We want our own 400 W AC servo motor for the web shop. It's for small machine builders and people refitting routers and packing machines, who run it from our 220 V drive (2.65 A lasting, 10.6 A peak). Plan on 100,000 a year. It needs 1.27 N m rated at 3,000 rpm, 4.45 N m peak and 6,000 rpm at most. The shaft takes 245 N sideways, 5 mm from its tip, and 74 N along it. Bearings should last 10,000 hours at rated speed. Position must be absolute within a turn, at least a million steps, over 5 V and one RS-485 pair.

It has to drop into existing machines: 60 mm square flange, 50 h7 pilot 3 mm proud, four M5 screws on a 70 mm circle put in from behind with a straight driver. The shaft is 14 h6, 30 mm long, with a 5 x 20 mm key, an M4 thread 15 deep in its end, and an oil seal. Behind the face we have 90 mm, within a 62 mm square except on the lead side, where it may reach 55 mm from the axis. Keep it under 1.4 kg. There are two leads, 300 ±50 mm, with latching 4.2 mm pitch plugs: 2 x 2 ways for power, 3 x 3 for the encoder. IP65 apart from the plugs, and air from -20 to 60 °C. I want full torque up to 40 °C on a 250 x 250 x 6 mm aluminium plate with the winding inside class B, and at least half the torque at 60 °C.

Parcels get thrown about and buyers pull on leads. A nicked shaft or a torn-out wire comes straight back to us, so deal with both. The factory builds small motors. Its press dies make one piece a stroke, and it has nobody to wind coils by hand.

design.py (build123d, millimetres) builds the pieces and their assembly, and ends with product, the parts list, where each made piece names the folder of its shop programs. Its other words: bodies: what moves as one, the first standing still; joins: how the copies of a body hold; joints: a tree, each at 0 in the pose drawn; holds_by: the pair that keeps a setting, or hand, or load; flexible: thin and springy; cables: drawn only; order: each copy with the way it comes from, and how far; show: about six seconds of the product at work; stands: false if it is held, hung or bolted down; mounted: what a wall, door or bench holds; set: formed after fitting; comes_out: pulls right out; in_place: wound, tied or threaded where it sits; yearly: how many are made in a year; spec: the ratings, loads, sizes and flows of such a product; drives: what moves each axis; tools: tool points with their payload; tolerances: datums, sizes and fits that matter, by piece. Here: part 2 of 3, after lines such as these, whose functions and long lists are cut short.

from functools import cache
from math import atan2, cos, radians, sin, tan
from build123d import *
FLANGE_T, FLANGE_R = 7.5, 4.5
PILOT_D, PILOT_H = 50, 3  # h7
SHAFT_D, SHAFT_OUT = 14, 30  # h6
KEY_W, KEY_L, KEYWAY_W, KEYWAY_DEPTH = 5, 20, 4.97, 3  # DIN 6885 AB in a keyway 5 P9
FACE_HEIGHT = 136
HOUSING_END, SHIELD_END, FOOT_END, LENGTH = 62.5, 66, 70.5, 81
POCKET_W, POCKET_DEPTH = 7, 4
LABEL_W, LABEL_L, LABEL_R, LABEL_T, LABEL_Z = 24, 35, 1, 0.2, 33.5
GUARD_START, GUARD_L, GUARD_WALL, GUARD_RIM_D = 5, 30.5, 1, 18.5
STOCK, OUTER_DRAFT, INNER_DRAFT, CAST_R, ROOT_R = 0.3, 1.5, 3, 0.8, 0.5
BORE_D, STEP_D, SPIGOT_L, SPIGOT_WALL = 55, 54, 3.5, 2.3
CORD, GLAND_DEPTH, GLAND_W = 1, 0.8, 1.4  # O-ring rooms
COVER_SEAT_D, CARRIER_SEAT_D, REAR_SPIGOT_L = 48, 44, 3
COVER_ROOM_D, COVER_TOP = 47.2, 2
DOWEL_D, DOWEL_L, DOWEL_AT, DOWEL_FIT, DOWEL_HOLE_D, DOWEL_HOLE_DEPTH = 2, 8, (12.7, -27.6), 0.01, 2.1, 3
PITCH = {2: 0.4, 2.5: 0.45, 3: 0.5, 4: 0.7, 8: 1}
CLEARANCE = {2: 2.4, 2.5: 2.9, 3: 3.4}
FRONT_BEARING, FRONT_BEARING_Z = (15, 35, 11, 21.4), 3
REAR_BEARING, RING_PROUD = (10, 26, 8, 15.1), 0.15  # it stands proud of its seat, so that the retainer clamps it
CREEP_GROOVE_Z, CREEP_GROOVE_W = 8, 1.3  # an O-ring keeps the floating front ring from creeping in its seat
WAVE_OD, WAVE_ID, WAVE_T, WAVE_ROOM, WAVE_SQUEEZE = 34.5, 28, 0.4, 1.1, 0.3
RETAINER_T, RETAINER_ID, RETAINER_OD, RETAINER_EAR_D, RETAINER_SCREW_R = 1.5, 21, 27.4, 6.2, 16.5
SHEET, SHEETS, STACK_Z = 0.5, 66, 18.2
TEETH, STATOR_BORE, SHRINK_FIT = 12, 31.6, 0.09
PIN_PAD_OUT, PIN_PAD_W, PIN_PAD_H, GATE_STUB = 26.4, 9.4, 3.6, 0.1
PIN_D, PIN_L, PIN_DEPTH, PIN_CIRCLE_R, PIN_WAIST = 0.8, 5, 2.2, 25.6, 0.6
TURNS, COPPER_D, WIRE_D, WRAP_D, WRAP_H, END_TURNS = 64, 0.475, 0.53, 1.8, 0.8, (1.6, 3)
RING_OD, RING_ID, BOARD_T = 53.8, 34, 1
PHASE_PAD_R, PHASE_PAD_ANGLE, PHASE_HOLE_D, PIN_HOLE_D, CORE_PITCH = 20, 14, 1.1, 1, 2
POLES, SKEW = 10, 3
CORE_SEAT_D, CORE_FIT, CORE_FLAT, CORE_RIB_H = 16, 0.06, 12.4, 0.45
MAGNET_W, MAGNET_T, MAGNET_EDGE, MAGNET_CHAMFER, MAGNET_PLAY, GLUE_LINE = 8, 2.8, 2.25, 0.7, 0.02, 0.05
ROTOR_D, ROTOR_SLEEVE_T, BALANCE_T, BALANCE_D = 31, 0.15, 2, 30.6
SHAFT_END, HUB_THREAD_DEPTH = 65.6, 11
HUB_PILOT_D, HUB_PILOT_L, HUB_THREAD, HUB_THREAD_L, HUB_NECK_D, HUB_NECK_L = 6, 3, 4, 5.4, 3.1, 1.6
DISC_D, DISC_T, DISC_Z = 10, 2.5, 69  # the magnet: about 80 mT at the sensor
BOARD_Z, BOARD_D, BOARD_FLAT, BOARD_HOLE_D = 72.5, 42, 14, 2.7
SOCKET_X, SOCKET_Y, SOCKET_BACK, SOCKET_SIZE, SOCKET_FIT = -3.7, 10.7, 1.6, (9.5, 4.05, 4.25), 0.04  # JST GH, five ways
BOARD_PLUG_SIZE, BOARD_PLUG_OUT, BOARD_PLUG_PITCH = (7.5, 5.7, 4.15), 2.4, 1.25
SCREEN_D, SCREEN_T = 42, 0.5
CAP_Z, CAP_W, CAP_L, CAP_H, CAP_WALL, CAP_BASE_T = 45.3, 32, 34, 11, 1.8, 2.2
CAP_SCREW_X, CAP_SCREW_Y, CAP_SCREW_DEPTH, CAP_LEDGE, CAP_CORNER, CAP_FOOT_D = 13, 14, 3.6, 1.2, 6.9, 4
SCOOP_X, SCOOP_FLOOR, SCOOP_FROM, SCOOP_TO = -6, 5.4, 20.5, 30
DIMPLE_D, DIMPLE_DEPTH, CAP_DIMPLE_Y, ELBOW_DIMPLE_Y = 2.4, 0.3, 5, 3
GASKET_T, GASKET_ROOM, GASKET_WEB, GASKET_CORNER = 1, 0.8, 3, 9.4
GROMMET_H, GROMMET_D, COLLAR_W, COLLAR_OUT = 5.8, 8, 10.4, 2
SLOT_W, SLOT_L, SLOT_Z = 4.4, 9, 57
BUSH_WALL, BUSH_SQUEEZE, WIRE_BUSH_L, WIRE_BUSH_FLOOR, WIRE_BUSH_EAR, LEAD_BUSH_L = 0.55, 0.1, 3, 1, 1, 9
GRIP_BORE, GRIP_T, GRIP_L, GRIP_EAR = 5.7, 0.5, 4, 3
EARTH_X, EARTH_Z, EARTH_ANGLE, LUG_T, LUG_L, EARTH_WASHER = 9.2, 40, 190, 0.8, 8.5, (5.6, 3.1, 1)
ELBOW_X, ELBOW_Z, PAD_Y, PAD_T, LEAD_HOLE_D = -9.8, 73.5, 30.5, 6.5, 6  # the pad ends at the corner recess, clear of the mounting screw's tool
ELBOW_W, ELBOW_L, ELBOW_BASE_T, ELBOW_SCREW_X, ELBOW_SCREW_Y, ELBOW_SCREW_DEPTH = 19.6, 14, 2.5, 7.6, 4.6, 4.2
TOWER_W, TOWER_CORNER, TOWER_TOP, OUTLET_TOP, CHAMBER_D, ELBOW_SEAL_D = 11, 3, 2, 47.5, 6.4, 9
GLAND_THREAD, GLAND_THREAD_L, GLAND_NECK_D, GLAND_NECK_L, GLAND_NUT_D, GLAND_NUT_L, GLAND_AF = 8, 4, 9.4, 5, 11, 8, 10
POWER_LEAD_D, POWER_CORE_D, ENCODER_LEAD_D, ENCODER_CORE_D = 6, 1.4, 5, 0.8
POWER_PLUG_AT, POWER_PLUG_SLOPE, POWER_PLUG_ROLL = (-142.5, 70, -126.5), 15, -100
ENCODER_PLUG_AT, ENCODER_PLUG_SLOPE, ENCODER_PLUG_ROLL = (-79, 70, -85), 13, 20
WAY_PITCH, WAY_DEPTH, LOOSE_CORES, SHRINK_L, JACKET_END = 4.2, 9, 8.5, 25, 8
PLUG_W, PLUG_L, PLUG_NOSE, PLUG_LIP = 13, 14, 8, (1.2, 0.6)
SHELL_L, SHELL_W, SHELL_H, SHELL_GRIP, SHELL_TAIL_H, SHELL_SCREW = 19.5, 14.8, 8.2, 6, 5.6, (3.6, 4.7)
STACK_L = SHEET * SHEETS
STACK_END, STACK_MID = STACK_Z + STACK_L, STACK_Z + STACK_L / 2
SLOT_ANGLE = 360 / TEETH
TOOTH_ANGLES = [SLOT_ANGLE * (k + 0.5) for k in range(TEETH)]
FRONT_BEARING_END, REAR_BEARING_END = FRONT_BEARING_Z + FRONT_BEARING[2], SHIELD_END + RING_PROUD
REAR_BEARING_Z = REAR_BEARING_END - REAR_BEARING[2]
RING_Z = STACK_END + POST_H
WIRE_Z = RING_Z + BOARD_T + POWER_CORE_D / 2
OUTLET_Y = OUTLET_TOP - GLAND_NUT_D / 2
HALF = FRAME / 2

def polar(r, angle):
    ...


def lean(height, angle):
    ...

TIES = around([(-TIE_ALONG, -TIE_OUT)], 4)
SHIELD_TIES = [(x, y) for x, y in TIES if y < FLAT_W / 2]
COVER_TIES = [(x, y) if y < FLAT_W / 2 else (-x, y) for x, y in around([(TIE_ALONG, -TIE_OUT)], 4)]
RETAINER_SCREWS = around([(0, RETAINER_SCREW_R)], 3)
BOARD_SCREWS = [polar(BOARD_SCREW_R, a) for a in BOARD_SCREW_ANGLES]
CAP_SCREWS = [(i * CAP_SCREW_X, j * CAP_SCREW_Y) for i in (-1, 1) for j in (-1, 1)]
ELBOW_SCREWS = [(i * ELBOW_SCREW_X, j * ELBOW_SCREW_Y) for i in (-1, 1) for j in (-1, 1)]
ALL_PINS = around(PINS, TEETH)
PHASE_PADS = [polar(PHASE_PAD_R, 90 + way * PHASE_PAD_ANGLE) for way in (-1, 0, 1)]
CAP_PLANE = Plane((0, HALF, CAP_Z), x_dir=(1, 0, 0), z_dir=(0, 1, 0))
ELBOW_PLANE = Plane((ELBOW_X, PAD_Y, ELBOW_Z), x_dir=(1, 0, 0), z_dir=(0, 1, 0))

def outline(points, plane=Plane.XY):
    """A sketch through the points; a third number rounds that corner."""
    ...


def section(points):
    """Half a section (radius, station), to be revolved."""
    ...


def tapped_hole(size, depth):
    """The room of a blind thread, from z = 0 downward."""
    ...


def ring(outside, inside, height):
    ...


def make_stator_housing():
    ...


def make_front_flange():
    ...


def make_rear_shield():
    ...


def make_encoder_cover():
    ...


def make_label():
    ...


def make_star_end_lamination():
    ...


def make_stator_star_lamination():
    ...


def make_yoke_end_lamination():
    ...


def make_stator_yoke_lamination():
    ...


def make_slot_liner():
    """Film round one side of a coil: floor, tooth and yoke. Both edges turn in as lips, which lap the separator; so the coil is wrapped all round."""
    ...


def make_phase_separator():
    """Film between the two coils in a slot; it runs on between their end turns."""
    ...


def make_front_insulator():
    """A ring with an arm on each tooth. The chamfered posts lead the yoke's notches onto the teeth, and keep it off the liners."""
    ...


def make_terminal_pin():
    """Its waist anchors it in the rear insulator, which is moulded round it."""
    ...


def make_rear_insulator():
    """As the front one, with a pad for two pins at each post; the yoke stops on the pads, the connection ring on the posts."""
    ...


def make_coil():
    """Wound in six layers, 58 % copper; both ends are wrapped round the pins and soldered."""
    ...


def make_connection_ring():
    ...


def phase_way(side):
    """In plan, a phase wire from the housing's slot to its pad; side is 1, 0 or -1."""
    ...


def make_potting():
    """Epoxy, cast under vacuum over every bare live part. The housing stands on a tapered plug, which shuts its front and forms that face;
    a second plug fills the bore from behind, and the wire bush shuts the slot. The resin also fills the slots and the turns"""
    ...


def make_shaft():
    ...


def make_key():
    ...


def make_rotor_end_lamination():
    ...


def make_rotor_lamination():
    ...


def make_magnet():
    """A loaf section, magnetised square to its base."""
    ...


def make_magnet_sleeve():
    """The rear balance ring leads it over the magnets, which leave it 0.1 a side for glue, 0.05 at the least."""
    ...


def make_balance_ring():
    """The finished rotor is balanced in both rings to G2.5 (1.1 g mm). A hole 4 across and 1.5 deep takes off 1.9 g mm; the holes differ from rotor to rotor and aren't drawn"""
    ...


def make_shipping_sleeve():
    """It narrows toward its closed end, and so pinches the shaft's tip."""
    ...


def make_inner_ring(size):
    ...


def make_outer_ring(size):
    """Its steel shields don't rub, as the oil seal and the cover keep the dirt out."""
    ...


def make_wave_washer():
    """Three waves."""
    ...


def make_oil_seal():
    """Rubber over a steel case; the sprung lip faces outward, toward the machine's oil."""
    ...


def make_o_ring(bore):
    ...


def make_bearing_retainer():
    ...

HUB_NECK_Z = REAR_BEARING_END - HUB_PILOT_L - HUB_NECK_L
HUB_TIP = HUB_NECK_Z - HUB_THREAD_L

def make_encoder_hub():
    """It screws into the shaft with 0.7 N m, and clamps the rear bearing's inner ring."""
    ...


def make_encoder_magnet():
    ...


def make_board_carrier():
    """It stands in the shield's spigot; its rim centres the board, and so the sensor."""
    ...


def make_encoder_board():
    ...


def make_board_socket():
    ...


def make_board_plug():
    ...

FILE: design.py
def make_magnetic_screen():
    with BuildPart() as screen:
        Cylinder(SCREEN_D / 2, SCREEN_T, align=(Align.CENTER, Align.CENTER, Align.MIN))
    return screen.part


# ---------------------------------------------------------------- outlets
# They stand on z = 0 with +y toward the flange.


def octagon(width, length, corner, radius):
    x, y = width / 2, length / 2
    quarter = [(x, y - corner), (x - corner, y)]
    half = [*quarter, *[(-a, b) for a, b in quarter[::-1]]]
    return [(a, b, radius) for a, b in half + [(-a, -b) for a, b in half]]


def cap_body(inset):
    """The hood; its rear is scooped out under the encoder gland."""
    width, length = CAP_W - 2 * (CAP_LEDGE + inset), CAP_L - 2 * (CAP_LEDGE + inset)
    floor, top = SCOOP_FLOOR - inset, CAP_H - inset
    rise = (CAP_H - SCOOP_FLOOR) / (SCOOP_TO - SCOOP_FROM)
    start = SCOOP_FROM + inset * tan(atan2(rise, 1) / 2)
    with BuildPart() as hood:
        extrude(outline(octagon(width, length, CAP_CORNER - inset * (2 - 2**0.5), 2.6 - inset), Plane.XY.offset(GASKET_ROOM)), top - GASKET_ROOM, dir=(0, 0, 1), taper=2)
        with BuildPart(mode=Mode.PRIVATE) as scoop:
            revolve(section([(0, floor), (start, floor), (start + CAP_H / rise, floor + CAP_H), (0, floor + CAP_H)]), Axis.Z)
        with Locations(Pos(SCOOP_X, CAP_Z - ELBOW_Z) * Rot(0, 0, -90)):
            add(scoop.part, mode=Mode.SUBTRACT)
    return hood.part


CAP_FRONT = CAP_L / 2 - CAP_LEDGE
COLLAR_FACE = CAP_FRONT + COLLAR_OUT


def grommet_hole():
    with BuildPart() as hole:
        with BuildSketch(Plane.XZ.offset(-COLLAR_FACE)):
            with Locations((0, GROMMET_H)):
                Circle(GROMMET_D / 2)
        extrude(amount=COLLAR_OUT + CAP_WALL + 1, taper=0.6)
    return hole.part


def dimple():
    """A shallow round mark, from z = 0 downward."""
    with BuildPart() as mark:
        Cone(DIMPLE_D / 2 - DIMPLE_DEPTH, DIMPLE_D / 2, DIMPLE_DEPTH, align=(Align.CENTER, Align.CENTER, Align.MAX))
    return mark.part


def make_power_cap():
    base_top = GASKET_ROOM + CAP_BASE_T
    with BuildPart() as cap:
        add(cap_body(0))
        chamfer(cap.faces().sort_by(Axis.Z)[-1].edges().filter_by(lambda e: e.center().Y > 3), 0.5)
        with BuildSketch(Plane.XY.offset(GASKET_ROOM)):
            RectangleRounded(CAP_W, CAP_L, 3)
        extrude(amount=CAP_BASE_T, taper=2)
        # Collar round the grommet
        y = COLLAR_W / 2
        extrude(outline([(-y - 0.2, GASKET_ROOM), (y + 0.2, GASKET_ROOM), (y, CAP_H - 0.1, y - 0.3), (-y, CAP_H - 0.1, y - 0.3)], Plane.XZ.offset(-COLLAR_FACE)),
                COLLAR_OUT + CAP_WALL - 0.2, dir=(0, -1, 0))
        # Four feet limit the gasket's squeeze
        with BuildSketch(Plane.XY.offset(GASKET_ROOM)):
            with Locations(CAP_SCREWS):
                Circle(CAP_FOOT_D / 2 + 0.3)
        extrude(amount=-GASKET_ROOM, taper=5)
        add(cap_body(CAP_WALL), mode=Mode.SUBTRACT)
        with BuildSketch(Plane.XY.offset(base_top)):
            with Locations(CAP_SCREWS):
                Circle(CLEARANCE[2] / 2)
        extrude(amount=-base_top, taper=-1, mode=Mode.SUBTRACT)
        add(grommet_hole(), mode=Mode.SUBTRACT)
        with Locations((0, CAP_DIMPLE_Y, CAP_H)):
            add(dimple(), mode=Mode.SUBTRACT)
    return cap.part


def gasket_outlines():
    inner_corner = GASKET_CORNER - GASKET_WEB * (2 - 2**0.5) + 0.1
    return octagon(CAP_W, CAP_L, GASKET_CORNER, 1), octagon(CAP_W - 2 * GASKET_WEB - 0.1, CAP_L - 2 * GASKET_WEB - 0.1, inner_corner, 1)


def make_cap_gasket():
    outer, inner = gasket_outlines()
    with BuildPart() as gasket:
        extrude(outline(outer), GASKET_T, dir=(0, 0, 1))
        extrude(outline(inner), GASKET_T, dir=(0, 0, 1), mode=Mode.SUBTRACT)
    return gasket.part


GROMMET_THROUGH, GROMMET_NOSE = COLLAR_OUT + CAP_WALL + 0.3, 1.2


def make_grommet():
    """Its neck is squeezed between the collar and the lead."""
    bore, neck, through = POWER_LEAD_D / 2, GROMMET_D / 2 + 0.25, GROMMET_THROUGH
    with BuildPart() as grommet:
        revolve(section([(bore, 3), (bore + 0.7, 3), (neck + 0.5, 1), (neck + 0.5, 0), (neck, 0), (neck, -through), (neck + 0.1, -through), (bore + 0.6, -through - GROMMET_NOSE), (bore, -through - GROMMET_NOSE)]), Axis.Z)
    return grommet.part


def make_cord_grip():
    """Crimped on the power lead behind the grommet; its ear can't pass the cap's hole."""
    out = GRIP_BORE / 2 + GRIP_T
    with BuildPart() as grip:
        with BuildSketch():
            Circle(out)
            RectangleRounded(out + GRIP_EAR, GRIP_EAR, GRIP_T, align=(Align.MAX, Align.CENTER))
            Circle(GRIP_BORE / 2, mode=Mode.SUBTRACT)
            with Locations((-out - GRIP_EAR / 2, 0)):
                Circle(GRIP_EAR / 2 - GRIP_T, mode=Mode.SUBTRACT)
        extrude(amount=GRIP_L)
    return grip.part


def make_wire_bush():
    """A cup that plugs the housing's slot down to its ears. Its floor grips each phase wire in a tight hole, and so dams the resin."""
    length, width = SLOT_L + BUSH_SQUEEZE, SLOT_W + BUSH_SQUEEZE
    with BuildPart() as bush:
        with BuildSketch():
            SlotOverall(length, width)
        extrude(amount=-WIRE_BUSH_L)
        chamfer(bush.faces().sort_by(Axis.Z)[0].edges(), 0.2)
        with BuildSketch():
            SlotOverall(length + 2 * WIRE_BUSH_EAR, width)
        extrude(amount=BUSH_WALL)
        with BuildSketch(Plane.XY.offset(WIRE_BUSH_FLOOR - WIRE_BUSH_L)):
            SlotOverall(length - 2 * BUSH_WALL, width - 2 * BUSH_WALL)
        extrude(amount=WIRE_BUSH_L, mode=Mode.SUBTRACT)
        with Locations([(side * CORE_PITCH, SLOT_Z - WIRE_Z) for side in (-1, 0, 1)]):
            Hole((POWER_CORE_D - BUSH_SQUEEZE) / 2)
    return bush.part


def make_lead_bush():
    return ring(LEAD_HOLE_D + BUSH_SQUEEZE, LEAD_HOLE_D + BUSH_SQUEEZE - 2 * BUSH_WALL, LEAD_BUSH_L)


def make_earth_washer():
    return ring(*EARTH_WASHER)


def make_earth_lug():
    with BuildPart() as lug:
        with BuildSketch():
            Circle(2.8)
            Rectangle(2.8, LUG_L, align=(Align.CENTER, Align.MIN))
            Circle(1.6, mode=Mode.SUBTRACT)
        extrude(amount=LUG_T)
        with BuildSketch(Plane.XZ.offset(-LUG_L)):
            with Locations((0, LUG_T + POWER_CORE_D / 2 + 0.1)):
                Circle(1.4)
                Circle(POWER_CORE_D / 2, mode=Mode.SUBTRACT)
        extrude(amount=4)
    return lug.part


GLAND_FACE = ELBOW_L / 2 - 0.1
GLAND_SEAT = Location((0, GLAND_FACE, OUTLET_Y - PAD_Y), (-90, 0, 0))
GLAND_THREAD_DEPTH = GLAND_THREAD_L + 1.5


def elbow_chamber():
    top = OUTLET_TOP - PAD_Y - TOWER_TOP
    with BuildPart() as chamber:
        revolve(section([(0, 0), (CHAMBER_D / 2, 0), (CHAMBER_D / 2 - lean(top, OUTER_DRAFT), top, 1), (0, top)]), Axis.Z)
    return chamber.part


def gland_core():
    """The gland's hole as cast, which the drill opens."""
    with BuildPart() as pin:
        with BuildSketch(Plane(GLAND_SEAT)):
            Circle(CHAMBER_D / 2 - STOCK)
        extrude(amount=-GLAND_FACE, taper=INNER_DRAFT)
    return pin.part


@cache
def elbow_casting():
    x, y, high = TOWER_W / 2, ELBOW_L / 2, OUTLET_TOP - PAD_Y
    groove = (ELBOW_SEAL_D + CORD) / 2
    with BuildPart() as casting:
        tower = [(x, y + 1), (-x, y + 1), (-x, TOWER_CORNER - y + 1, 1.5), (TOWER_CORNER - x, 1 - y, 1.5), (x - TOWER_CORNER, 1 - y, 1.5), (x, TOWER_CORNER - y + 1, 1.5)]
        extrude(outline(tower), high, dir=(0, 0, 1), taper=1)
        fillet(casting.faces().sort_by(Axis.Z)[-1].edges().filter_by(lambda e: e.center().Y < y), 1)
        with BuildSketch():
            RectangleRounded(ELBOW_W, ELBOW_L, 2.2)
        extrude(amount=ELBOW_BASE_T, taper=2)
        split(bisect_by=Plane.XZ.offset(-GLAND_FACE), keep=Keep.TOP)
        add([elbow_chamber(), gland_core()], mode=Mode.SUBTRACT)
        with Locations((0, ELBOW_DIMPLE_Y, high)):
            add(dimple(), mode=Mode.SUBTRACT)
        revolve(section([(groove - GLAND_W / 2, 0), (groove + GLAND_W / 2, 0), (groove + GLAND_W / 2 - 0.08, GLAND_DEPTH), (groove - GLAND_W / 2 + 0.08, GLAND_DEPTH)]), Axis.Z, mode=Mode.SUBTRACT)
        with BuildSketch(Plane.XY.offset(ELBOW_BASE_T)):
            with Locations(ELBOW_SCREWS):
                Circle(CLEARANCE[2] / 2)
        extrude(amount=-ELBOW_BASE_T, taper=-INNER_DRAFT, mode=Mode.SUBTRACT)
    return casting.part


def make_encoder_elbow():
    with BuildPart() as elbow:
        add(elbow_casting())
        with Locations(GLAND_SEAT):
            add(tapped_hole(GLAND_THREAD, GLAND_THREAD_DEPTH), mode=Mode.SUBTRACT)
    return elbow.part


def make_cable_gland():
    with BuildPart() as gland:
        end, nut = GLAND_NECK_L + GLAND_NUT_L, GLAND_NUT_D / 2
        revolve(section([(ENCODER_LEAD_D / 2, -GLAND_THREAD_L), (GLAND_THREAD / 2, -GLAND_THREAD_L), (GLAND_THREAD / 2, 0), (GLAND_NECK_D / 2, 0), (GLAND_NECK_D / 2, GLAND_NECK_L),
                         (nut, GLAND_NECK_L), (nut, end, 0.8), (ENCODER_LEAD_D / 2, end)]), Axis.Z)
        with BuildSketch(Plane.XY.offset(GLAND_NECK_L)):
            with PolarLocations(nut + 0.3, 10):
                Circle(0.9)
        extrude(amount=GLAND_NUT_L - 2, mode=Mode.SUBTRACT)
        with BuildSketch():
            RegularPolygon(GLAND_AF / 2, 6, major_radius=False)
            Circle(GLAND_THREAD / 2, mode=Mode.SUBTRACT)
        extrude(amount=GLAND_NECK_L / 2)
    return gland.part


# ---------------------------------------------------------------- plugs: they point along +x, latch up


def plug_housing(ways, width, body_l):
    """A square block of ways at 4.2 pitch, each in a silo, one of them keyed, with a latch."""
    with BuildPart() as plug:
        Box(body_l, width, width, align=(Align.MIN, Align.CENTER, Align.CENTER))
        with BuildSketch(Plane.YZ.offset(body_l)) as silos:
            with GridLocations(WAY_PITCH, WAY_PITCH, ways, ways):
                Rectangle(3.7, 3.7)
            chamfer(silos.faces()[0].vertices().group_by(Axis.Y)[0], 0.8)
            with GridLocations(WAY_PITCH, WAY_PITCH, ways, ways):
                Rectangle(2, 2, mode=Mode.SUBTRACT)
        extrude(amount=PLUG_NOSE)
        top, tip = width / 2, body_l + PLUG_NOSE - 2
        latch = [(tip - 7.5, top), (tip - 6.3, top), (tip - 6.3, top + 1), (tip - 1.8, top + 1), (tip - 1.8, top + 0.2), (tip, top + 1.1), (tip - 0.8, top + 2),
                 (tip - 11, top + 2), (tip - 13.5, top + 2.7), (tip - 13.5, top + 1.6), (tip - 11, top + 1), (tip - 7.5, top + 1)]
        extrude(outline(latch, Plane.XZ), 1.7, both=True)
        with BuildSketch(Plane.YZ):
            with GridLocations(WAY_PITCH, WAY_PITCH, ways, ways):
                Rectangle(3.2, 3.2)
        extrude(amount=WAY_DEPTH, mode=Mode.SUBTRACT)
    return plug.part


def make_power_plug():
    return plug_housing(2, 9.6, 11.6)


def make_encoder_plug():
    with BuildPart() as plug:
        add(plug_housing(3, PLUG_W, PLUG_L))
        with Locations([(0, 0, way * (PLUG_W + PLUG_LIP[1]) / 2) for way in (-1, 1)]):
            Box(PLUG_LIP[0], PLUG_W, PLUG_LIP[1], align=(Align.MIN, Align.CENTER, Align.CENTER))
        with Locations([(SHELL_GRIP + 0.5, way * (PLUG_W / 2 - 2.5), PLUG_W / 2) for way in (-1, 1)]):
            Box(PLUG_L - SHELL_GRIP - 0.5, 1, 1.4, align=(Align.MIN, Align.CENTER, Align.MIN))
    return plug.part


def make_plug_shell():
    """One of two like halves, which clamp the lead and hook over the lips of the plug."""
    (x, y), room = SHELL_SCREW, PLUG_W + 0.3
    with BuildPart() as shell:
        extrude(outline([(0, 0), (SHELL_L, 0), (SHELL_L, SHELL_H, 0.8), (12.5, SHELL_H + 0.2, 8), (7.5, SHELL_TAIL_H, 4), (0, SHELL_TAIL_H, 0.5)], Plane.XZ), SHELL_W / 2, both=True)
        with Locations((SHELL_L - SHELL_GRIP, 0, 0)):
            Box(SHELL_GRIP, room, room, align=(Align.MIN, Align.CENTER, Align.CENTER), mode=Mode.SUBTRACT)
            Box(PLUG_LIP[0] + 0.1, room, room + 2 * PLUG_LIP[1], align=(Align.MIN, Align.CENTER, Align.CENTER), mode=Mode.SUBTRACT)
            Box(SHELL_GRIP, PLUG_W - 2, 9.4, align=(Align.MAX, Align.CENTER, Align.CENTER), mode=Mode.SUBTRACT)
        with BuildSketch(Plane.YZ):
            Circle(ENCODER_LEAD_D / 2)
        extrude(amount=SHELL_L, mode=Mode.SUBTRACT)
        with Locations([(9.8 + 1.4 * k, 0, 7.1 + 0.6 * k) for k in range(3)]):
            Box(0.6, SHELL_W - 4, 1.6, mode=Mode.SUBTRACT)
        with Locations((x, y, SHELL_TAIL_H)):
            CounterBoreHole(CLEARANCE[2] / 2, 2.2, 2, SHELL_TAIL_H)
        with Locations((x, -y, 0)):
            Hole(1, SHELL_TAIL_H)
    return shell.part


def make_heat_shrink():
    bore = POWER_LEAD_D / 2
    with BuildPart() as tube:
        revolve(section([(bore, 0), (bore + 0.5, 0), (bore + 0.5, SHRINK_L - 8.5), (bore, SHRINK_L - 7), (bore, SHRINK_L), (bore - 0.5, SHRINK_L), (bore - 0.5, SHRINK_L - 7), (bore, SHRINK_L - 8)]), Axis.Z)
    return tube.part


# ---------------------------------------------------------------- screws

CAP_HEADS = {2.5: (4.5, 2), 3: (5.5, 2.5)}  # ISO 4762: head, key
PAN_HEADS = {2: (4, 1.6), 2.5: (5, 2.1), 3: (5.6, 2.4)}  # ISO 7045: head, height


def shank(size, length):
    return [(0, -length), (size * 0.38, -length), (size / 2, size * 0.12 - length), (size / 2, 0)]


def make_cap_screw(size, length):
    head, key = CAP_HEADS[size]
    with BuildPart() as screw:
        revolve(section([*shank(size, length), (head / 2, 0), (head / 2, size * 0.9), (head / 2 - size * 0.08, size), (0, size)]), Axis.Z)
        with BuildSketch(Plane.XY.offset(size)):
            RegularPolygon(key / 2, 6, major_radius=False)
        extrude(amount=-size * 0.55, mode=Mode.SUBTRACT)
    return screw.part


def make_pan_screw(size, length):
    head, high = PAN_HEADS[size]
    with BuildPart() as screw:
        revolve(section([*shank(size, length), (head / 2, 0), (head / 2, high, high * 0.55), (0, high)]), Axis.Z)
        with BuildSketch(Plane.XY.offset(high)):
            Rectangle(size, size / 4)
            Rectangle(size / 4, size)
        extrude(amount=-high * 0.6, mode=Mode.SUBTRACT)
    return screw.part


def make_dowel():
    with BuildPart() as dowel:
        Cylinder((DOWEL_D + DOWEL_FIT) / 2, DOWEL_L, align=(Align.CENTER, Align.CENTER, Align.MIN))
        chamfer(dowel.edges().filter_by(GeomType.CIRCLE), 0.2)
    return dowel.part


# ---------------------------------------------------------------- places

MOTOR = Pos(0, 0, FACE_HEIGHT)
CAP, ELBOW = MOTOR * CAP_PLANE.location, MOTOR * ELBOW_PLANE.location
FLIP = Rot(180, 0, 0)
EARTH = CAP * Pos(EARTH_X, CAP_Z - EARTH_Z) * Rot(0, 0, EARTH_ANGLE)
SOCKET = MOTOR * Pos(SOCKET_X, SOCKET_Y - SOCKET_BACK, BOARD_Z + BOARD_T)
STACK_REAR = MOTOR * Pos(0, 0, STACK_END) * Rot(0, 0, SLOT_ANGLE / 2)
GRIP_Z = CAP_Z - COLLAR_FACE + GROMMET_THROUGH + GROMMET_NOSE
TOOTH_PLACES = [MOTOR * Pos(0, 0, STACK_MID) * Rot(0, 0, a) for a in TOOTH_ANGLES]
SLOT_ANGLES = [SLOT_ANGLE * k for k in range(TEETH)]
SHEET_PLACES = [MOTOR * Pos(0, 0, STACK_Z + k * SHEET) * Rot(0, 0, SLOT_ANGLE / 2) for k in range(SHEETS)]
PACK = SHEETS // 2
PACK_PLACES = [MOTOR * Pos(0, 0, STACK_Z), MOTOR * Pos(0, 0, STACK_END) * Rot(0, 0, 360 / POLES + SKEW) * FLIP]


def at(z, x=0, y=0):
    return MOTOR * Pos(x, y, z)


def hanging(point, slope, roll):
    return MOTOR * Pos(point) * Rot(0, -slope, 0) * Rot(0, 0, 180) * Rot(-roll, 0, 0)


POWER_PLUG = hanging(POWER_PLUG_AT, POWER_PLUG_SLOPE, POWER_PLUG_ROLL)
ENCODER_PLUG = hanging(ENCODER_PLUG_AT, ENCODER_PLUG_SLOPE, ENCODER_PLUG_ROLL)

if __name__ == "__main__":
    star, yoke, core = make_stator_star_lamination(), make_stator_yoke_lamination(), make_rotor_lamination()
    liner, coil, pin, magnet, balance_ring = make_slot_liner(), make_coil(), make_terminal_pin(), make_magnet(), make_balance_ring()
    separator, core_end, housing_seal, shell = make_phase_separator(), make_rotor_end_lamination(), make_o_ring(BORE_D), make_plug_shell()
    tie_screw, cover_screw, outlet_screw = make_cap_screw(3, 10), make_cap_screw(2.5, 14), make_pan_screw(2, 6)
    retainer_screw, shell_screw = make_pan_screw(2.5, 6), make_pan_screw(2, 8)
    assembly = Compound(children=[
        MOTOR * make_stator_housing(),  # Stator housing-1
        MOTOR * make_front_flange(),  # Front flange-1
        MOTOR * make_rear_shield(),  # Rear shield-1
        MOTOR * make_encoder_cover(),  # Encoder cover-1
        at(LABEL_Z, y=-HALF) * Rot(90, 0, 0) * make_label(),  # Label-1
        *[at(POCKET_DEPTH, *p) * FLIP * tie_screw for p in TIES],  # Flange screw, thread lock
        *[at(SHIELD_END, *p) * tie_screw for p in SHIELD_TIES],  # Shield screw, thread lock
        *[at(FOOT_END, *p) * cover_screw for p in COVER_TIES],  # Cover screw, thread lock
        at((HOUSING_END + SHIELD_END - DOWEL_L) / 2, *DOWEL_AT) * make_dowel(),  # Dowel-1
        *[at(z) * housing_seal for z in (FLANGE_T + GLAND_W / 2, HOUSING_END - GLAND_W / 2)],  # Housing O-ring
        at(SHIELD_END + GLAND_W / 2) * make_o_ring(COVER_SEAT_D),  # Cover O-ring-1
        *[place * star for place in SHEET_PLACES[:-1]],  # Stator star lamination
        SHEET_PLACES[-1] * make_star_end_lamination(),  # Star end lamination-1
        *[place * yoke for place in SHEET_PLACES[:-1]],  # Stator yoke lamination
        SHEET_PLACES[-1] * make_yoke_end_lamination(),  # Yoke end lamination-1
        *[place * side * liner for place in TOOTH_PLACES for side in (Location(), Rot(180, 0, 0))],  # Slot liner
        *[at(STACK_MID) * Rot(0, 0, a) * separator for a in SLOT_ANGLES],  # Phase separator
        at(STACK_Z) * Rot(0, 0, SLOT_ANGLE / 2) * FLIP * make_front_insulator(),  # Front insulator-1
        STACK_REAR * make_rear_insulator(),  # Rear insulator-1
        *[place * coil for place in TOOTH_PLACES],  # Stator coil
        *[STACK_REAR * Pos(*p, PIN_PAD_H - PIN_DEPTH) * pin for p in ALL_PINS],  # Terminal pin
        at(RING_Z) * make_connection_ring(),  # Connection ring-1
        MOTOR * make_potting(),  # Potting-1
        MOTOR * make_shaft(),  # Shaft-1
        at(-SHAFT_OUT, y=KEYWAY_DEPTH - SHAFT_D / 2) * Rot(90, 0, 0) * make_key(),  # Key-1
        *[place * Pos(0, 0, k * SHEET) * core for place in PACK_PLACES for k in range(PACK - 1)],  # Rotor lamination
        *[place * Pos(0, 0, (PACK - 1) * SHEET) * core_end for place in PACK_PLACES],  # Rotor end lamination
        *[at(STACK_Z + row * STACK_L / 2) * Rot(0, 0, row * SKEW + k * 360 / POLES) * Pos(CORE_FLAT + GLUE_LINE, 0) * magnet for row in (0, 1) for k in range(POLES)],  # Rotor magnet
        *[at(z) * balance_ring for z in (STACK_Z - BALANCE_T, STACK_END)],  # Balance ring
        at(STACK_Z - BALANCE_T) * make_magnet_sleeve(),  # Magnet sleeve-1
        at(FRONT_BEARING_Z) * make_inner_ring(FRONT_BEARING),  # Front bearing inner ring-1
        at(FRONT_BEARING_Z) * make_outer_ring(FRONT_BEARING),  # Front bearing outer ring-1
        at(REAR_BEARING_Z) * make_inner_ring(REAR_BEARING),  # Rear bearing inner ring-1
        at(REAR_BEARING_Z) * make_outer_ring(REAR_BEARING),  # Rear bearing outer ring-1
        at(FRONT_BEARING_Z - WAVE_ROOM) * make_wave_washer(),  # Wave washer-1
        at(CREEP_GROOVE_Z) * make_o_ring(FRONT_BEARING[1]),  # Bearing O-ring-1
        at(-PILOT_H) * make_oil_seal(),  # Oil seal-1
        at(REAR_BEARING_END) * make_bearing_retainer(),  # Bearing retainer-1
        *[at(REAR_BEARING_END + RETAINER_T, *p) * retainer_screw for p in RETAINER_SCREWS],  # Retainer screw, thread lock
        MOTOR * make_encoder_hub(),  # Encoder hub-1
        at(DISC_Z) * make_encoder_magnet(),  # Encoder magnet-1
        at(SHIELD_END) * make_board_carrier(),  # Board carrier-1
        at(BOARD_Z) * make_encoder_board(),  # Encoder board-1
        *[at(BOARD_Z + BOARD_T, *p) * cover_screw for p in BOARD_SCREWS],  # Board screw, thread lock
        SOCKET * make_board_socket(),  # Board socket-1
        SOCKET * make_board_plug(),  # Board plug-1
        at(LENGTH - COVER_TOP - SCREEN_T) * make_magnetic_screen(),  # Magnetic screen-1
        ELBOW * make_encoder_elbow(),  # Encoder elbow-1
        ELBOW * Pos(0, 0, GLAND_DEPTH / 2) * make_o_ring(ELBOW_SEAL_D),  # Elbow O-ring-1
        ELBOW * GLAND_SEAT * make_cable_gland(),  # Cable gland-1
        *[ELBOW * Pos(*p, ELBOW_BASE_T) * outlet_screw for p in ELBOW_SCREWS],  # Elbow screw, thread lock
        CAP * make_power_cap(),  # Power cap-1
        CAP * make_cap_gasket(),  # Cap gasket-1
        CAP * Location((0, COLLAR_FACE, GROMMET_H), (-90, 0, 0)) * make_grommet(),  # Grommet-1
        at(GRIP_Z, y=HALF + GROMMET_H) * make_cord_grip(),  # Cord grip-1
        *[CAP * Pos(*p, GASKET_ROOM + CAP_BASE_T) * outlet_screw for p in CAP_SCREWS],  # Cap screw, thread lock
        CAP * Pos(0, CAP_Z - SLOT_Z) * make_wire_bush(),  # Wire bush-1
        ELBOW * Pos(0, 0, -LEAD_BUSH_L) * make_lead_bush(),  # Lead bush-1
        EARTH * make_earth_lug(),  # Earth lug-1
        EARTH * Pos(0, 0, LUG_T) * make_earth_washer(),  # Earth washer-1
        EARTH * Pos(0, 0, LUG_T + EARTH_WASHER[2]) * make_pan_screw(3, 5),  # Earth screw-1
        POWER_PLUG * make_power_plug(),  # Power plug-1
        POWER_PLUG * Location((-LOOSE_CORES - SHRINK_L, 0, 0), (0, 90, 0)) * make_heat_shrink(),  # Heat-shrink sleeve-1
        ENCODER_PLUG * Pos(SHELL_L - SHELL_GRIP, 0) * make_encoder_plug(),  # Encoder plug-1
        *[ENCODER_PLUG * Rot(a, 0, 0) * shell for a in (0, 180)],  # Plug shell
        *[ENCODER_PLUG * Rot(a, 0, 0) * Pos(*SHELL_SCREW, SHELL_TAIL_H - 2) * shell_screw for a in (0, 180)],  # Shell screw
        at(-GUARD_START) * make_shipping_sleeve(),  # Shipping sleeve-1
    ])


def copies(name, count):
    return [f"{name}-{k + 1}" for k in range(count)]


def chain(names, join):
    return [[a, b, join] for a, b in zip(names, names[1:])]


def put(names, way, travel):
    return {"put": [names] if isinstance(names, str) else names, "from": list(way), "travel": travel}


def thread(size, start, end, male=False):
    return {"male": male, "d": size, "pitch": PITCH[size], "from": list(start), "to": list(end)}


def fit(d, z, size, **more):
    """The tolerance of a round face about the axis."""
    return {"at": [d / 2, 0, z], "size": size, **more}


def face(d, z, band):
    """The tolerance of a shoulder's station."""
    return {"at": [d / 2, 0, z], "place": band}


def via(place, point, direction):
    """A point of a lead, given in the coordinates of a place."""
    where = (place * Pos(point)).position
    way = ((place * Pos(Vector(point) + Vector(direction))).position - where).normalized()
    return ["frame", [round(v, 2) for v in where], [round(v, 3) for v in way]]


def through(start, points, end):
    """A lead from start to end; between them it heads from neighbour to neighbour."""
    places = [Vector(start[1]), *[(MOTOR * Pos(p)).position for p in points], Vector(end[1])]
    heading = [(b - a).normalized() + (c - b).normalized() for a, b, c in zip(places, places[1:], places[2:])]
    return [start, *[via(MOTOR, p, h) for p, h in zip(points, heading)], end]


def lead(d, colour, points):
    return {"d": d, "finish": f"{colour} plastic", "through": points}


X, Y, UP, DOWN = (1, 0, 0), (0, 1, 0), (0, 0, 1), (0, 0, -1)
STARS, YOKES = ([*copies(f"Stator {name} lamination", SHEETS - 1), f"{name.title()} end lamination-1"] for name in ("star", "yoke"))
PACKS = [[*copies("Rotor lamination", SHEETS - 2)[k * (PACK - 1):][:PACK - 1], end] for k, end in enumerate(copies("Rotor end lamination", 2))]
CORES = [*PACKS[0], *PACKS[1]]
LINERS, SEPARATORS = copies("Slot liner", 2 * TEETH), copies("Phase separator", TEETH)
COILS, TERMINALS, MAGNETS = copies("Stator coil", TEETH), copies("Terminal pin", 2 * TEETH), copies("Rotor magnet", 2 * POLES)
FRONT_RINGS, REAR_RINGS = ([f"{end} bearing {side} ring-1" for side in ("inner", "outer")] for end in ("Front", "Rear"))

# Leads, 300 +-50 long, from inside the outlets to the plugs; the contacts in the plugs are left out
POWER_Y, JACKET_Z, JACKET_PITCH, BEND_R = HALF + GROMMET_H, GRIP_Z + GRIP_L + 5, 1.5, 4.4
POWER_WAY = [(1, 44, 5), (5, 72, -12), (10, 100, -31), (4, 110, -57), (-9, 109, -71), (-34, 101, -87), (-58, 88, -99), (-81, 75, -107)]
ENCODER_WAY = [(-9, 46.5, 39), (-1, 65, 24), (19, 94, 10), (31, 113, -10), (32, 121, -25), (28, 126, -41), (17, 126, -55), (-9, 118, -67), (-34, 99, -77), (-57, 78, -82)]
power_lead = [via(MOTOR, (0, POWER_Y, JACKET_Z), DOWN),
              *through(via(MOTOR, (0, POWER_Y, CAP_Z - COLLAR_FACE - 4), DOWN), POWER_WAY, via(POWER_PLUG, (-LOOSE_CORES - SHRINK_L, 0, 0), X)),
              via(POWER_PLUG, (-LOOSE_CORES - 8.2, 0, 0), X)]

encoder_lead = [via(ELBOW * GLAND_SEAT, (0, 0, -GLAND_THREAD_L), UP),
                *through(via(ELBOW * GLAND_SEAT, (0, 0, GLAND_NECK_L + GLAND_NUT_L), UP), ENCODER_WAY, via(ENCODER_PLUG, (0, 0, 0), X)),
                via(ENCODER_PLUG, (JACKET_END, 0, 0), X)]
phase_cores = [lead(POWER_CORE_D, colour, [via(MOTOR, (side * JACKET_PITCH, POWER_Y, JACKET_Z), UP), via(MOTOR, (side * CORE_PITCH, phase_way(side)[0][1] + BEND_R, WIRE_Z - BEND_R), UP),
                                           *[via(MOTOR, (*p, WIRE_Z), (*polar(1, side * turn - 90), 0)) for p, turn in zip(phase_way(side), (0, 15, 30))]])
               for colour, side in (("red", 1), ("white", 0), ("black", -1))]
phase_tails = [{"d": PHASE_HOLE_D - 0.2, "finish": "tin", "through": [via(MOTOR, (*pad, z), DOWN) for z in (WIRE_Z, RING_Z + 0.1)]} for pad in PHASE_PADS]  # stripped, and soldered in the ring
LUG_CORE_Z = LUG_T + POWER_CORE_D / 2 + 0.1
# The earth core lies in a loop, so that it is the last to come taut.
earth_core = lead(POWER_CORE_D, "green", [via(MOTOR, (JACKET_PITCH, POWER_Y - JACKET_PITCH, JACKET_Z), UP), via(MOTOR, (3.6, 32.8, 49), UP), via(MOTOR, (7.2, 32, 53), X),
                                          *[via(EARTH, (0, y, LUG_CORE_Z), (0, -1, 0)) for y in (LUG_L, LUG_L - 3.5)]])
loose_cores = [lead(POWER_CORE_D, colour, [via(POWER_PLUG, (-LOOSE_CORES - 8.2, i * 0.9, j * 0.9), X), via(POWER_PLUG, (-LOOSE_CORES, i * 0.9, j * 0.9), X),
                                           *[via(POWER_PLUG, (x, i * WAY_PITCH / 2, j * WAY_PITCH / 2), X) for x in (0, WAY_DEPTH)]])
               for colour, i, j in (("red", 1, 1), ("white", 1, -1), ("black", -1, -1), ("green", -1, 1))]
ENCODER_COLOURS = ("brown", "blue", "orange", "white", "grey")
LOOP = [((1.3, 20, 76.5), 0), ((11, 8, 76.9), -90), ((0, -4, 76.9), 180), ((-12, 8, 76.8), 90)]  # slack over the board, to lift the cover and pull the plug
RIBBON_PITCH = ENCODER_CORE_D + 0.05
encoder_cores = [lead(ENCODER_CORE_D, colour, [via(SOCKET, (k * BOARD_PLUG_PITCH, SOCKET_SIZE[1] + BOARD_PLUG_OUT, 2), Y),
                                               *[via(MOTOR * Location(p, heading), (0, -k * RIBBON_PITCH, 0), X) for p, heading in LOOP],
                                               *[via(ELBOW, (k * RIBBON_PITCH, -0.6, z), UP) for z in (-LEAD_BUSH_L, OUTLET_Y - PAD_Y - 3.4)],
                                               via(ELBOW * GLAND_SEAT, (k * RIBBON_PITCH, 0, -GLAND_THREAD_L), UP)])
                 for colour, k in zip(ENCODER_COLOURS, range(2, -3, -1))]
plug_cores = [lead(ENCODER_CORE_D, colour, [via(ENCODER_PLUG, (JACKET_END, i * 1.4, j * 1.4), X), *[via(ENCODER_PLUG, (SHELL_L - SHELL_GRIP + x, i * WAY_PITCH, j * WAY_PITCH), X) for x in (0, WAY_DEPTH)]])
              for colour, (i, j) in zip(ENCODER_COLOURS, ((-1, -1), (0, -1), (-1, 0), (-1, 1), (1, -1)))]

product = {
    "name": "AC servo motor 220 V 400 W, 60 mm flange",
    "yearly": 100000,
    "pieces": {
        "Stator housing": {"folder": "stator_housing", "material": "aluminium 6063-T6", "finish": "black paint"},
        "Front flange": {"folder": "front_flange", "material": "aluminium A380", "finish": "black paint"},
        "Rear shield": {"folder": "rear_shield", "material": "aluminium A380", "finish": "black paint"},
        "Encoder cover": {"folder": "encoder_cover", "material": "aluminium A380", "finish": "black paint"},
        "Label": {"folder": "label", "material": "PET", "finish": "white plastic"},
        "Stator star lamination": {"folder": "stator_star_lamination", "material": "electrical steel M400-50A", "finish": "steel"},
        "Stator yoke lamination": {"folder": "stator_yoke_lamination", "material": "electrical steel M400-50A", "finish": "steel"},
        "Star end lamination": {"folder": "star_end_lamination", "material": "electrical steel M400-50A", "finish": "steel"},
        "Yoke end lamination": {"folder": "yoke_end_lamination", "material": "electrical steel M400-50A", "finish": "steel"},
        "Slot liner": {"folder": "slot_liner", "material": "PET", "finish": "white plastic", "flexible": True, "set": True},
        "Phase separator": {"folder": "phase_separator", "material": "PET", "finish": "white plastic", "flexible": True},
        "Front insulator": {"folder": "front_insulator", "material": "PBT-GF30 V0", "finish": "black plastic"},
        "Rear insulator": {"folder": "rear_insulator", "material": "PBT-GF30 V0", "finish": "black plastic"},
        "Connection ring": {"folder": "connection_ring", "material": "FR4", "finish": "green plastic"},
        "Shaft": {"folder": "shaft", "material": "steel C45", "finish": "steel",
                  "threads": [thread(HUB_THREAD, (0, 0, SHAFT_END - HUB_PILOT_L), (0, 0, SHAFT_END - HUB_THREAD_DEPTH))]},
        "Rotor lamination": {"folder": "rotor_lamination", "material": "electrical steel M400-50A", "finish": "steel"},
        "Rotor end lamination": {"folder": "rotor_end_lamination", "material": "electrical steel M400-50A", "finish": "steel"},
        "Balance ring": {"folder": "balance_ring", "material": "brass C260", "finish": "brass"},
        "Magnet sleeve": {"folder": "magnet_sleeve", "material": "stainless steel 304", "finish": "stainless steel"},
        "Bearing retainer": {"folder": "bearing_retainer", "material": "steel DC01", "finish": "zinc steel"},
        "Encoder hub": {"folder": "encoder_hub", "material": "brass C360", "finish": "brass", "threads": [thread(HUB_THREAD, (0, 0, HUB_NECK_Z), (0, 0, HUB_TIP), male=True)]},
        "Board carrier": {"folder": "board_carrier", "material": "PBT-GF30", "finish": "black plastic"},
        "Encoder board": {"folder": "encoder_board", "material": "FR4", "finish": "green plastic"},
        "Magnetic screen": {"folder": "magnetic_screen", "material": "galvanised steel DX51D", "finish": "zinc steel"},
        "Encoder elbow": {"folder": "encoder_elbow", "material": "zinc", "finish": "black paint"},
        "Power cap": {"folder": "power_cap", "material": "PBT-GF30 V0", "finish": "black plastic"},
        "Cap gasket": {"folder": "cap_gasket", "material": "silicone", "finish": "black rubber"},
        "Wire bush": {"folder": "wire_bush", "material": "silicone", "finish": "black rubber"},
        "Shipping sleeve": {"folder": "shipping_sleeve", "material": "LDPE", "finish": "white plastic", "flexible": True},
        "Stator coil": {"bought": f"enamelled copper wire {COPPER_D} mm grade 2, class F, {TURNS} turns, 0.55 ohm", "material": "copper", "finish": "copper", "grams": 9.3},
        "Terminal pin": {"bought": "solder pin 0.8 x 5 for insert moulding, tinned brass", "material": "brass C260", "finish": "tin"},
        "Potting": {"bought": "epoxy potting resin, class F", "material": "epoxy resin", "finish": "#b8762a plastic", "grams": 16},
        "Rotor magnet": {"bought": "NdFeB loaf magnet N50SH 8 x 2.8 x 16.5, ground to +-0.03, nickel plated", "material": "NdFeB", "finish": "nickel", "grams": 2.53},
        "Encoder magnet": {"bought": "NdFeB disc magnet N35SH 10 x 2.5, diametral", "material": "NdFeB", "finish": "nickel", "grams": 1.5},
        "Key": {"bought": "parallel key DIN 6885 C 5 x 5 x 20", "material": "steel C45", "finish": "steel"},
        "Front bearing inner ring": {"bought": "ball bearing 6202-2Z C3, polyurea grease", "material": "bearing steel 100Cr6", "finish": "steel", "grams": 14},
        "Front bearing outer ring": {"bought": "ball bearing 6202-2Z C3, polyurea grease", "material": "bearing steel 100Cr6", "finish": "steel", "grams": 31},
        "Rear bearing inner ring": {"bought": "ball bearing 6000-2Z C3, polyurea grease", "material": "bearing steel 100Cr6", "finish": "steel", "grams": 6},
        "Rear bearing outer ring": {"bought": "ball bearing 6000-2Z C3, polyurea grease", "material": "bearing steel 100Cr6", "finish": "steel", "grams": 13},
        "Wave washer": {"bought": "wave spring washer 34.5 x 28 x 0.4 for a 35 mm bearing, free height 2.5", "material": "spring steel", "finish": "blackened steel", "flexible": True},
        "Oil seal": {"bought": "radial shaft seal 14 x 25 x 4, FKM", "material": "rubber FKM", "finish": "black rubber", "grams": 2.5},
        "Housing O-ring": {"bought": "ORING 55x1", "material": "rubber FKM"},
        "Bearing O-ring": {"bought": "ORING 35x1", "material": "rubber FKM"},
        "Cover O-ring": {"bought": "ORING 48x1", "material": "rubber FKM"},
        "Elbow O-ring": {"bought": "ORING 9x1", "material": "rubber FKM"},
        "Grommet": {"bought": "strain relief grommet for a 6 mm lead in an 8 mm hole", "material": "rubber NBR", "finish": "black rubber"},
        "Lead bush": {"bought": "insulating sleeve 6 x 5, 9 long", "material": "silicone", "finish": "black rubber"},
        "Cable gland": {"bought": "cable gland M8 x 1 with sealing ring, for leads of 3.5 to 5 mm, IP68", "material": "PA6", "finish": "black plastic",
                        "threads": [thread(GLAND_THREAD, (0, 0, 0), (0, 0, -GLAND_THREAD_L), male=True)]},
        "Cord grip": {"bought": "one-ear crimp clamp for 5.6 to 6.5 mm, 4 wide", "material": "stainless steel 304", "finish": "stainless steel"},
        "Earth washer": {"bought": "spring lock washer DIN 7980 3", "material": "spring steel", "finish": "zinc steel"},
        "Earth lug": {"bought": "crimp ring terminal M3, 0.5 mm2", "material": "copper", "finish": "tin"},
        "Board socket": {"bought": "socket JST SM05B-GHS-TB, 5 ways, 1 A, 105 C", "material": "PA6", "finish": "ivory plastic"},
        "Board plug": {"bought": "plug JST GHR-05V-S, 5 ways, keyed and latching, 1 A, 105 C", "material": "PA6", "finish": "white plastic"},
        "Power plug": {"bought": "latching plug 2 x 2 ways, 4.2 pitch, 600 V 9 A, with contacts", "material": "PA6", "finish": "light grey plastic", "grams": 2},
        "Heat-shrink sleeve": {"bought": "heat-shrink sleeve 9.5 mm, 25 long", "material": "rubber EPDM", "finish": "dark grey rubber"},
        "Encoder plug": {"bought": "latching plug 3 x 3 ways, 4.2 pitch, with contacts", "material": "PA6", "finish": "black plastic", "grams": 4},
        "Plug shell": {"bought": "strain relief shell half for a 9-way plug", "material": "PA6", "finish": "black plastic",
                       "threads": [thread(2, (SHELL_SCREW[0], -SHELL_SCREW[1], 0), (SHELL_SCREW[0], -SHELL_SCREW[1], SHELL_TAIL_H))]},
        "Dowel": {"bought": "ISO2338 2x8"},
        "Flange screw, thread lock": {"bought": "ISO4762 M3x10", "finish": "blackened steel"},
        "Shield screw, thread lock": {"bought": "ISO4762 M3x10", "finish": "blackened steel"},
        "Cover screw, thread lock": {"bought": "ISO4762 M2.5x14", "finish": "blackened steel"},
        "Board screw, thread lock": {"bought": "ISO4762 M2.5x14", "finish": "blackened steel"},
        "Retainer screw, thread lock": {"bought": "ISO7045 M2.5x6"},
        "Earth screw": {"bought": "ISO7045 M3x5"},
        "Elbow screw, thread lock": {"bought": "ISO7045 M2x6"},
        "Cap screw, thread lock": {"bought": "ISO7045 M2x6"},
        "Shell screw": {"bought": "ISO7045 M2x8", "finish": "blackened steel"},
    },
    "bodies": {
        "frame": ["Stator housing-1"],
        "rotor": ["Shaft-1", "Key-1", *CORES, *MAGNETS, *copies("Balance ring", 2), "Magnet sleeve-1", FRONT_RINGS[0], REAR_RINGS[0], "Encoder hub-1", "Encoder magnet-1"],
        "sleeve": ["Shipping sleeve-1"],
    },
    "joins": [
        # The die presses each sheet's pegs into the next; the yoke is pressed over the teeth, and the housing shrunk onto the yoke.
        *[pair for pack in (STARS, YOKES, *PACKS) for pair in chain(pack, "press")],
        *[[star, yoke, "press"] for star, yoke in zip(STARS, YOKES)],
        *[[yoke, "Stator housing-1", "press"] for yoke in YOKES],
        *[["Rear insulator-1", pin, "overmould"] for pin in TERMINALS],
        *[[pin, COILS[k // 2], "solder"] for k, pin in enumerate(TERMINALS)],
        *[[pin, "Connection ring-1", "solder"] for pin in TERMINALS],
        *[["Potting-1", other, "glue"] for other in ("Stator housing-1", "Front insulator-1", "Rear insulator-1", *COILS, *SEPARATORS)],  # it also bonds sheets, liners and ring
        *[[core, "Shaft-1", "press"] for core in (*CORES, *copies("Balance ring", 2))],
        # Each magnet is bonded to the edges of the 33 sheets under it, between two ribs, and to the sleeve; only the second bond is listed
        *[["Magnet sleeve-1", other, "glue"] for other in (*MAGNETS, *copies("Balance ring", 2))],
        ["Key-1", "Shaft-1", "press"], [FRONT_RINGS[0], "Shaft-1", "press"], [REAR_RINGS[0], "Shaft-1", "press"],
        ["Encoder magnet-1", "Encoder hub-1", "glue"],
        ["Encoder hub-1", "Shaft-1", "glue"],  # screwed in, with retaining compound on thread and pilot, as the shaft turns both ways
        ["Oil seal-1", "Front flange-1", "press"], ["Dowel-1", "Rear shield-1", "press"],
        ["Magnetic screen-1", "Encoder cover-1", "glue"], ["Label-1", "Stator housing-1", "glue"],
        ["Board socket-1", "Encoder board-1", "solder"],
        ["Board plug-1", "Board socket-1", "press"],  # it is pushed in, and its own latch holds it
        # Earth lug, cord grip and the plugs' contacts are crimped on the leads, the sleeve is shrunk on, and the shells clamp theirs; a lead is no piece, so these joins aren't listed
        ["Grommet-1", "Power cap-1", "press"], ["Wire bush-1", "Stator housing-1", "press"], ["Lead bush-1", "Encoder cover-1", "press"],
    ],
    "joints": [
        {"name": "shaft", "type": "hinge", "on": "frame", "moves": "rotor", "at": [0, 0, FACE_HEIGHT], "axis": [0, 0, -1]},
        {"name": "sleeve", "type": "slide", "on": "rotor", "moves": "sleeve", "at": [0, 0, FACE_HEIGHT - GUARD_START], "axis": [0, 0, -1], "range": [0, 45], "comes_out": True,
         "holds_by": ["Shipping sleeve-1", "Shaft-1"]},
    ],
    # With the magnets at 110 C, the air gap gives 1.34 N m at 2.4 A and 4.58 at 9.47 A; seal, bearings and iron take 0.07 of it.
    "drives": [{"joint": "shaft", "by": ["Stator coil-1", "Magnet sleeve-1"], "rated": 1.27, "peak": 4.45, "speed": 36000, "brake": False}],
    "tools": [{"on": "Shaft-1", "at": [0, 0, FACE_HEIGHT - SHAFT_OUT], "payload_kg": 7.5}],
    # Supply, from the servo drive in its own cabinet, which has the breaker and the over-current trip, and takes the stop button and the limit switches:
    #   U, V, W: 220 V, 2.4 A rated, 9.47 A peak; power plug, power lead (red, white, black, 0.5 mm2), connection ring, twelve coils in star
    #   earth: power plug, green core, ring lug on bare housing metal
    #   +5 V, 0.1 A, and ground: encoder plug, encoder lead (brown, blue), board plug, 3.3 V regulator, sensor and controller
    #   position: RS-485 pair (white, orange) in the same lead; the shield's drain wire (grey) ends on the board
    "cables": [lead(POWER_LEAD_D, "black", power_lead), lead(ENCODER_LEAD_D, "black", encoder_lead), *phase_cores, *phase_tails, earth_core, *loose_cores, *encoder_cores, *plug_cores],
    "order": [
        put("Stator housing-1", UP, 100),
        # Star, yoke and the rotor's two packs leave their dies stacked and locked.
        {"group": "stator", "steps": [
            *[put(star, UP, 5) for star in STARS],
            *[put(liner, (*polar(1, TOOTH_ANGLES[k // 2]), 0), 12) for k, liner in enumerate(LINERS)],
            put("Front insulator-1", DOWN, 10),
            {"group": "rear insulator", "steps": [put(TERMINALS, UP, 10), put("Rear insulator-1", DOWN, 10)]},  # moulded round its pins
            put("@rear insulator", UP, 10),
            *[{"put": [coil], "in_place": "wound"} for coil in COILS],
            *[put(separator, (*polar(1, a), 0), 12) for separator, a in zip(SEPARATORS, SLOT_ANGLES)],
            # One stroke of twelve blades folds the liners over the coils and tucks their lips in, so that no free edge meets the yoke.
            {"group": "yoke", "steps": [put(yoke, UP, 5) for yoke in YOKES]},
            put("@yoke", DOWN, 45),
            put("Connection ring-1", UP, 10)]},
        put("@stator", UP, 55),
        put("Wire bush-1", Y, 10),
        # The power lead, with grommet, cap, cord grip and gasket threaded on, passes the bush and is soldered to the ring before the resin is poured; these are listed where they are fastened
        {"put": ["Potting-1"], "in_place": "poured"},
        {"group": "rear shield", "steps": [
            put("Rear shield-1", UP, 20), put("Dowel-1", UP, 12), put(REAR_RINGS, UP, 15), put("Bearing retainer-1", UP, 10),
            put(copies("Retainer screw, thread lock", 3), UP, 15), put("Housing O-ring-2", DOWN, 10)]},
        put("@rear shield", UP, 20),
        put(copies("Shield screw, thread lock", 3), UP, 20),
        # The rotor is balanced on its journals before it is magnetised and gets its front bearing.
        {"group": "rotor", "steps": [
            put("Shaft-1", UP, 110), put("Balance ring-1", UP, 55),
            {"group": "front pack", "steps": [put(core, UP, 5) for core in PACKS[0]]}, put("@front pack", UP, 55),
            {"group": "rear pack", "steps": [put(core, DOWN, 5) for core in PACKS[1]]}, put("@rear pack", UP, 35),
            *[put(magnet, (*polar(1, k // POLES * SKEW + k * 360 / POLES), 0), 8) for k, magnet in enumerate(MAGNETS)],
            put("Balance ring-2", UP, 20), put("Magnet sleeve-1", UP, 55), put(FRONT_RINGS, DOWN, 50)]},
        # The rotor goes in between two centres, the rear one on a guide pin that slides in the rear bearing, so that the magnets can't reach the teeth.
        # A tube backs that bearing's inner ring while the journal is pressed into it; the centres hold on until the flange is home.
        put("@rotor", DOWN, 75),
        {"group": "flange", "steps": [put("Front flange-1", UP, 20), put(["Wave washer-1", "Housing O-ring-1"], UP, 20), put("Bearing O-ring-1", UP, 10)]},
        put("@flange", DOWN, 50),
        put(copies("Flange screw, thread lock", 4), DOWN, 20),
        {"group": "hub", "steps": [put("Encoder hub-1", UP, 10), put("Encoder magnet-1", UP, 10)]},
        put("@hub", UP, 15),
        put("Board carrier-1", UP, 12),
        {"group": "board", "steps": [put("Encoder board-1", UP, 10), put("Board socket-1", UP, 10)]},
        put("@board", UP, 10),
        put(copies("Board screw, thread lock", 3), UP, 20),
        put("Earth lug-1", Y, 10),
        put("Earth washer-1", Y, 10),
        put("Earth screw-1", Y, 12),
        put("Cap gasket-1", Y, 10),
        {"group": "cap", "steps": [put("Power cap-1", Y, 20), put("Grommet-1", DOWN, 10), put("Cord grip-1", (0, -1, 0), 12)]},
        put("@cap", Y, 20),
        put(copies("Cap screw, thread lock", 4), Y, 20),
        # The encoder lead is threaded through gland, elbow and cover before its contacts go into the board plug.
        {"group": "cover", "steps": [
            put("Encoder cover-1", UP, 20), put("Magnetic screen-1", DOWN, 20), put("Lead bush-1", Y, 10),
            {"group": "elbow", "steps": [put("Encoder elbow-1", Y, 20), put("Elbow O-ring-1", (0, -1, 0), 5), put("Cable gland-1", DOWN, 10)]},
            put("@elbow", Y, 20),
            put(copies("Elbow screw, thread lock", 4), Y, 25)]},
        put("Cover O-ring-1", UP, 15),
        put("Board plug-1", Y, 25),
        put("@cover", UP, 35),
        put(copies("Cover screw, thread lock", 4), UP, 25),
        put("Oil seal-1", DOWN, 35),  # greased, over a guard on the keyway
        put("Key-1", (0, -1, 0), 10),
        put("Label-1", (0, -1, 0), 5),
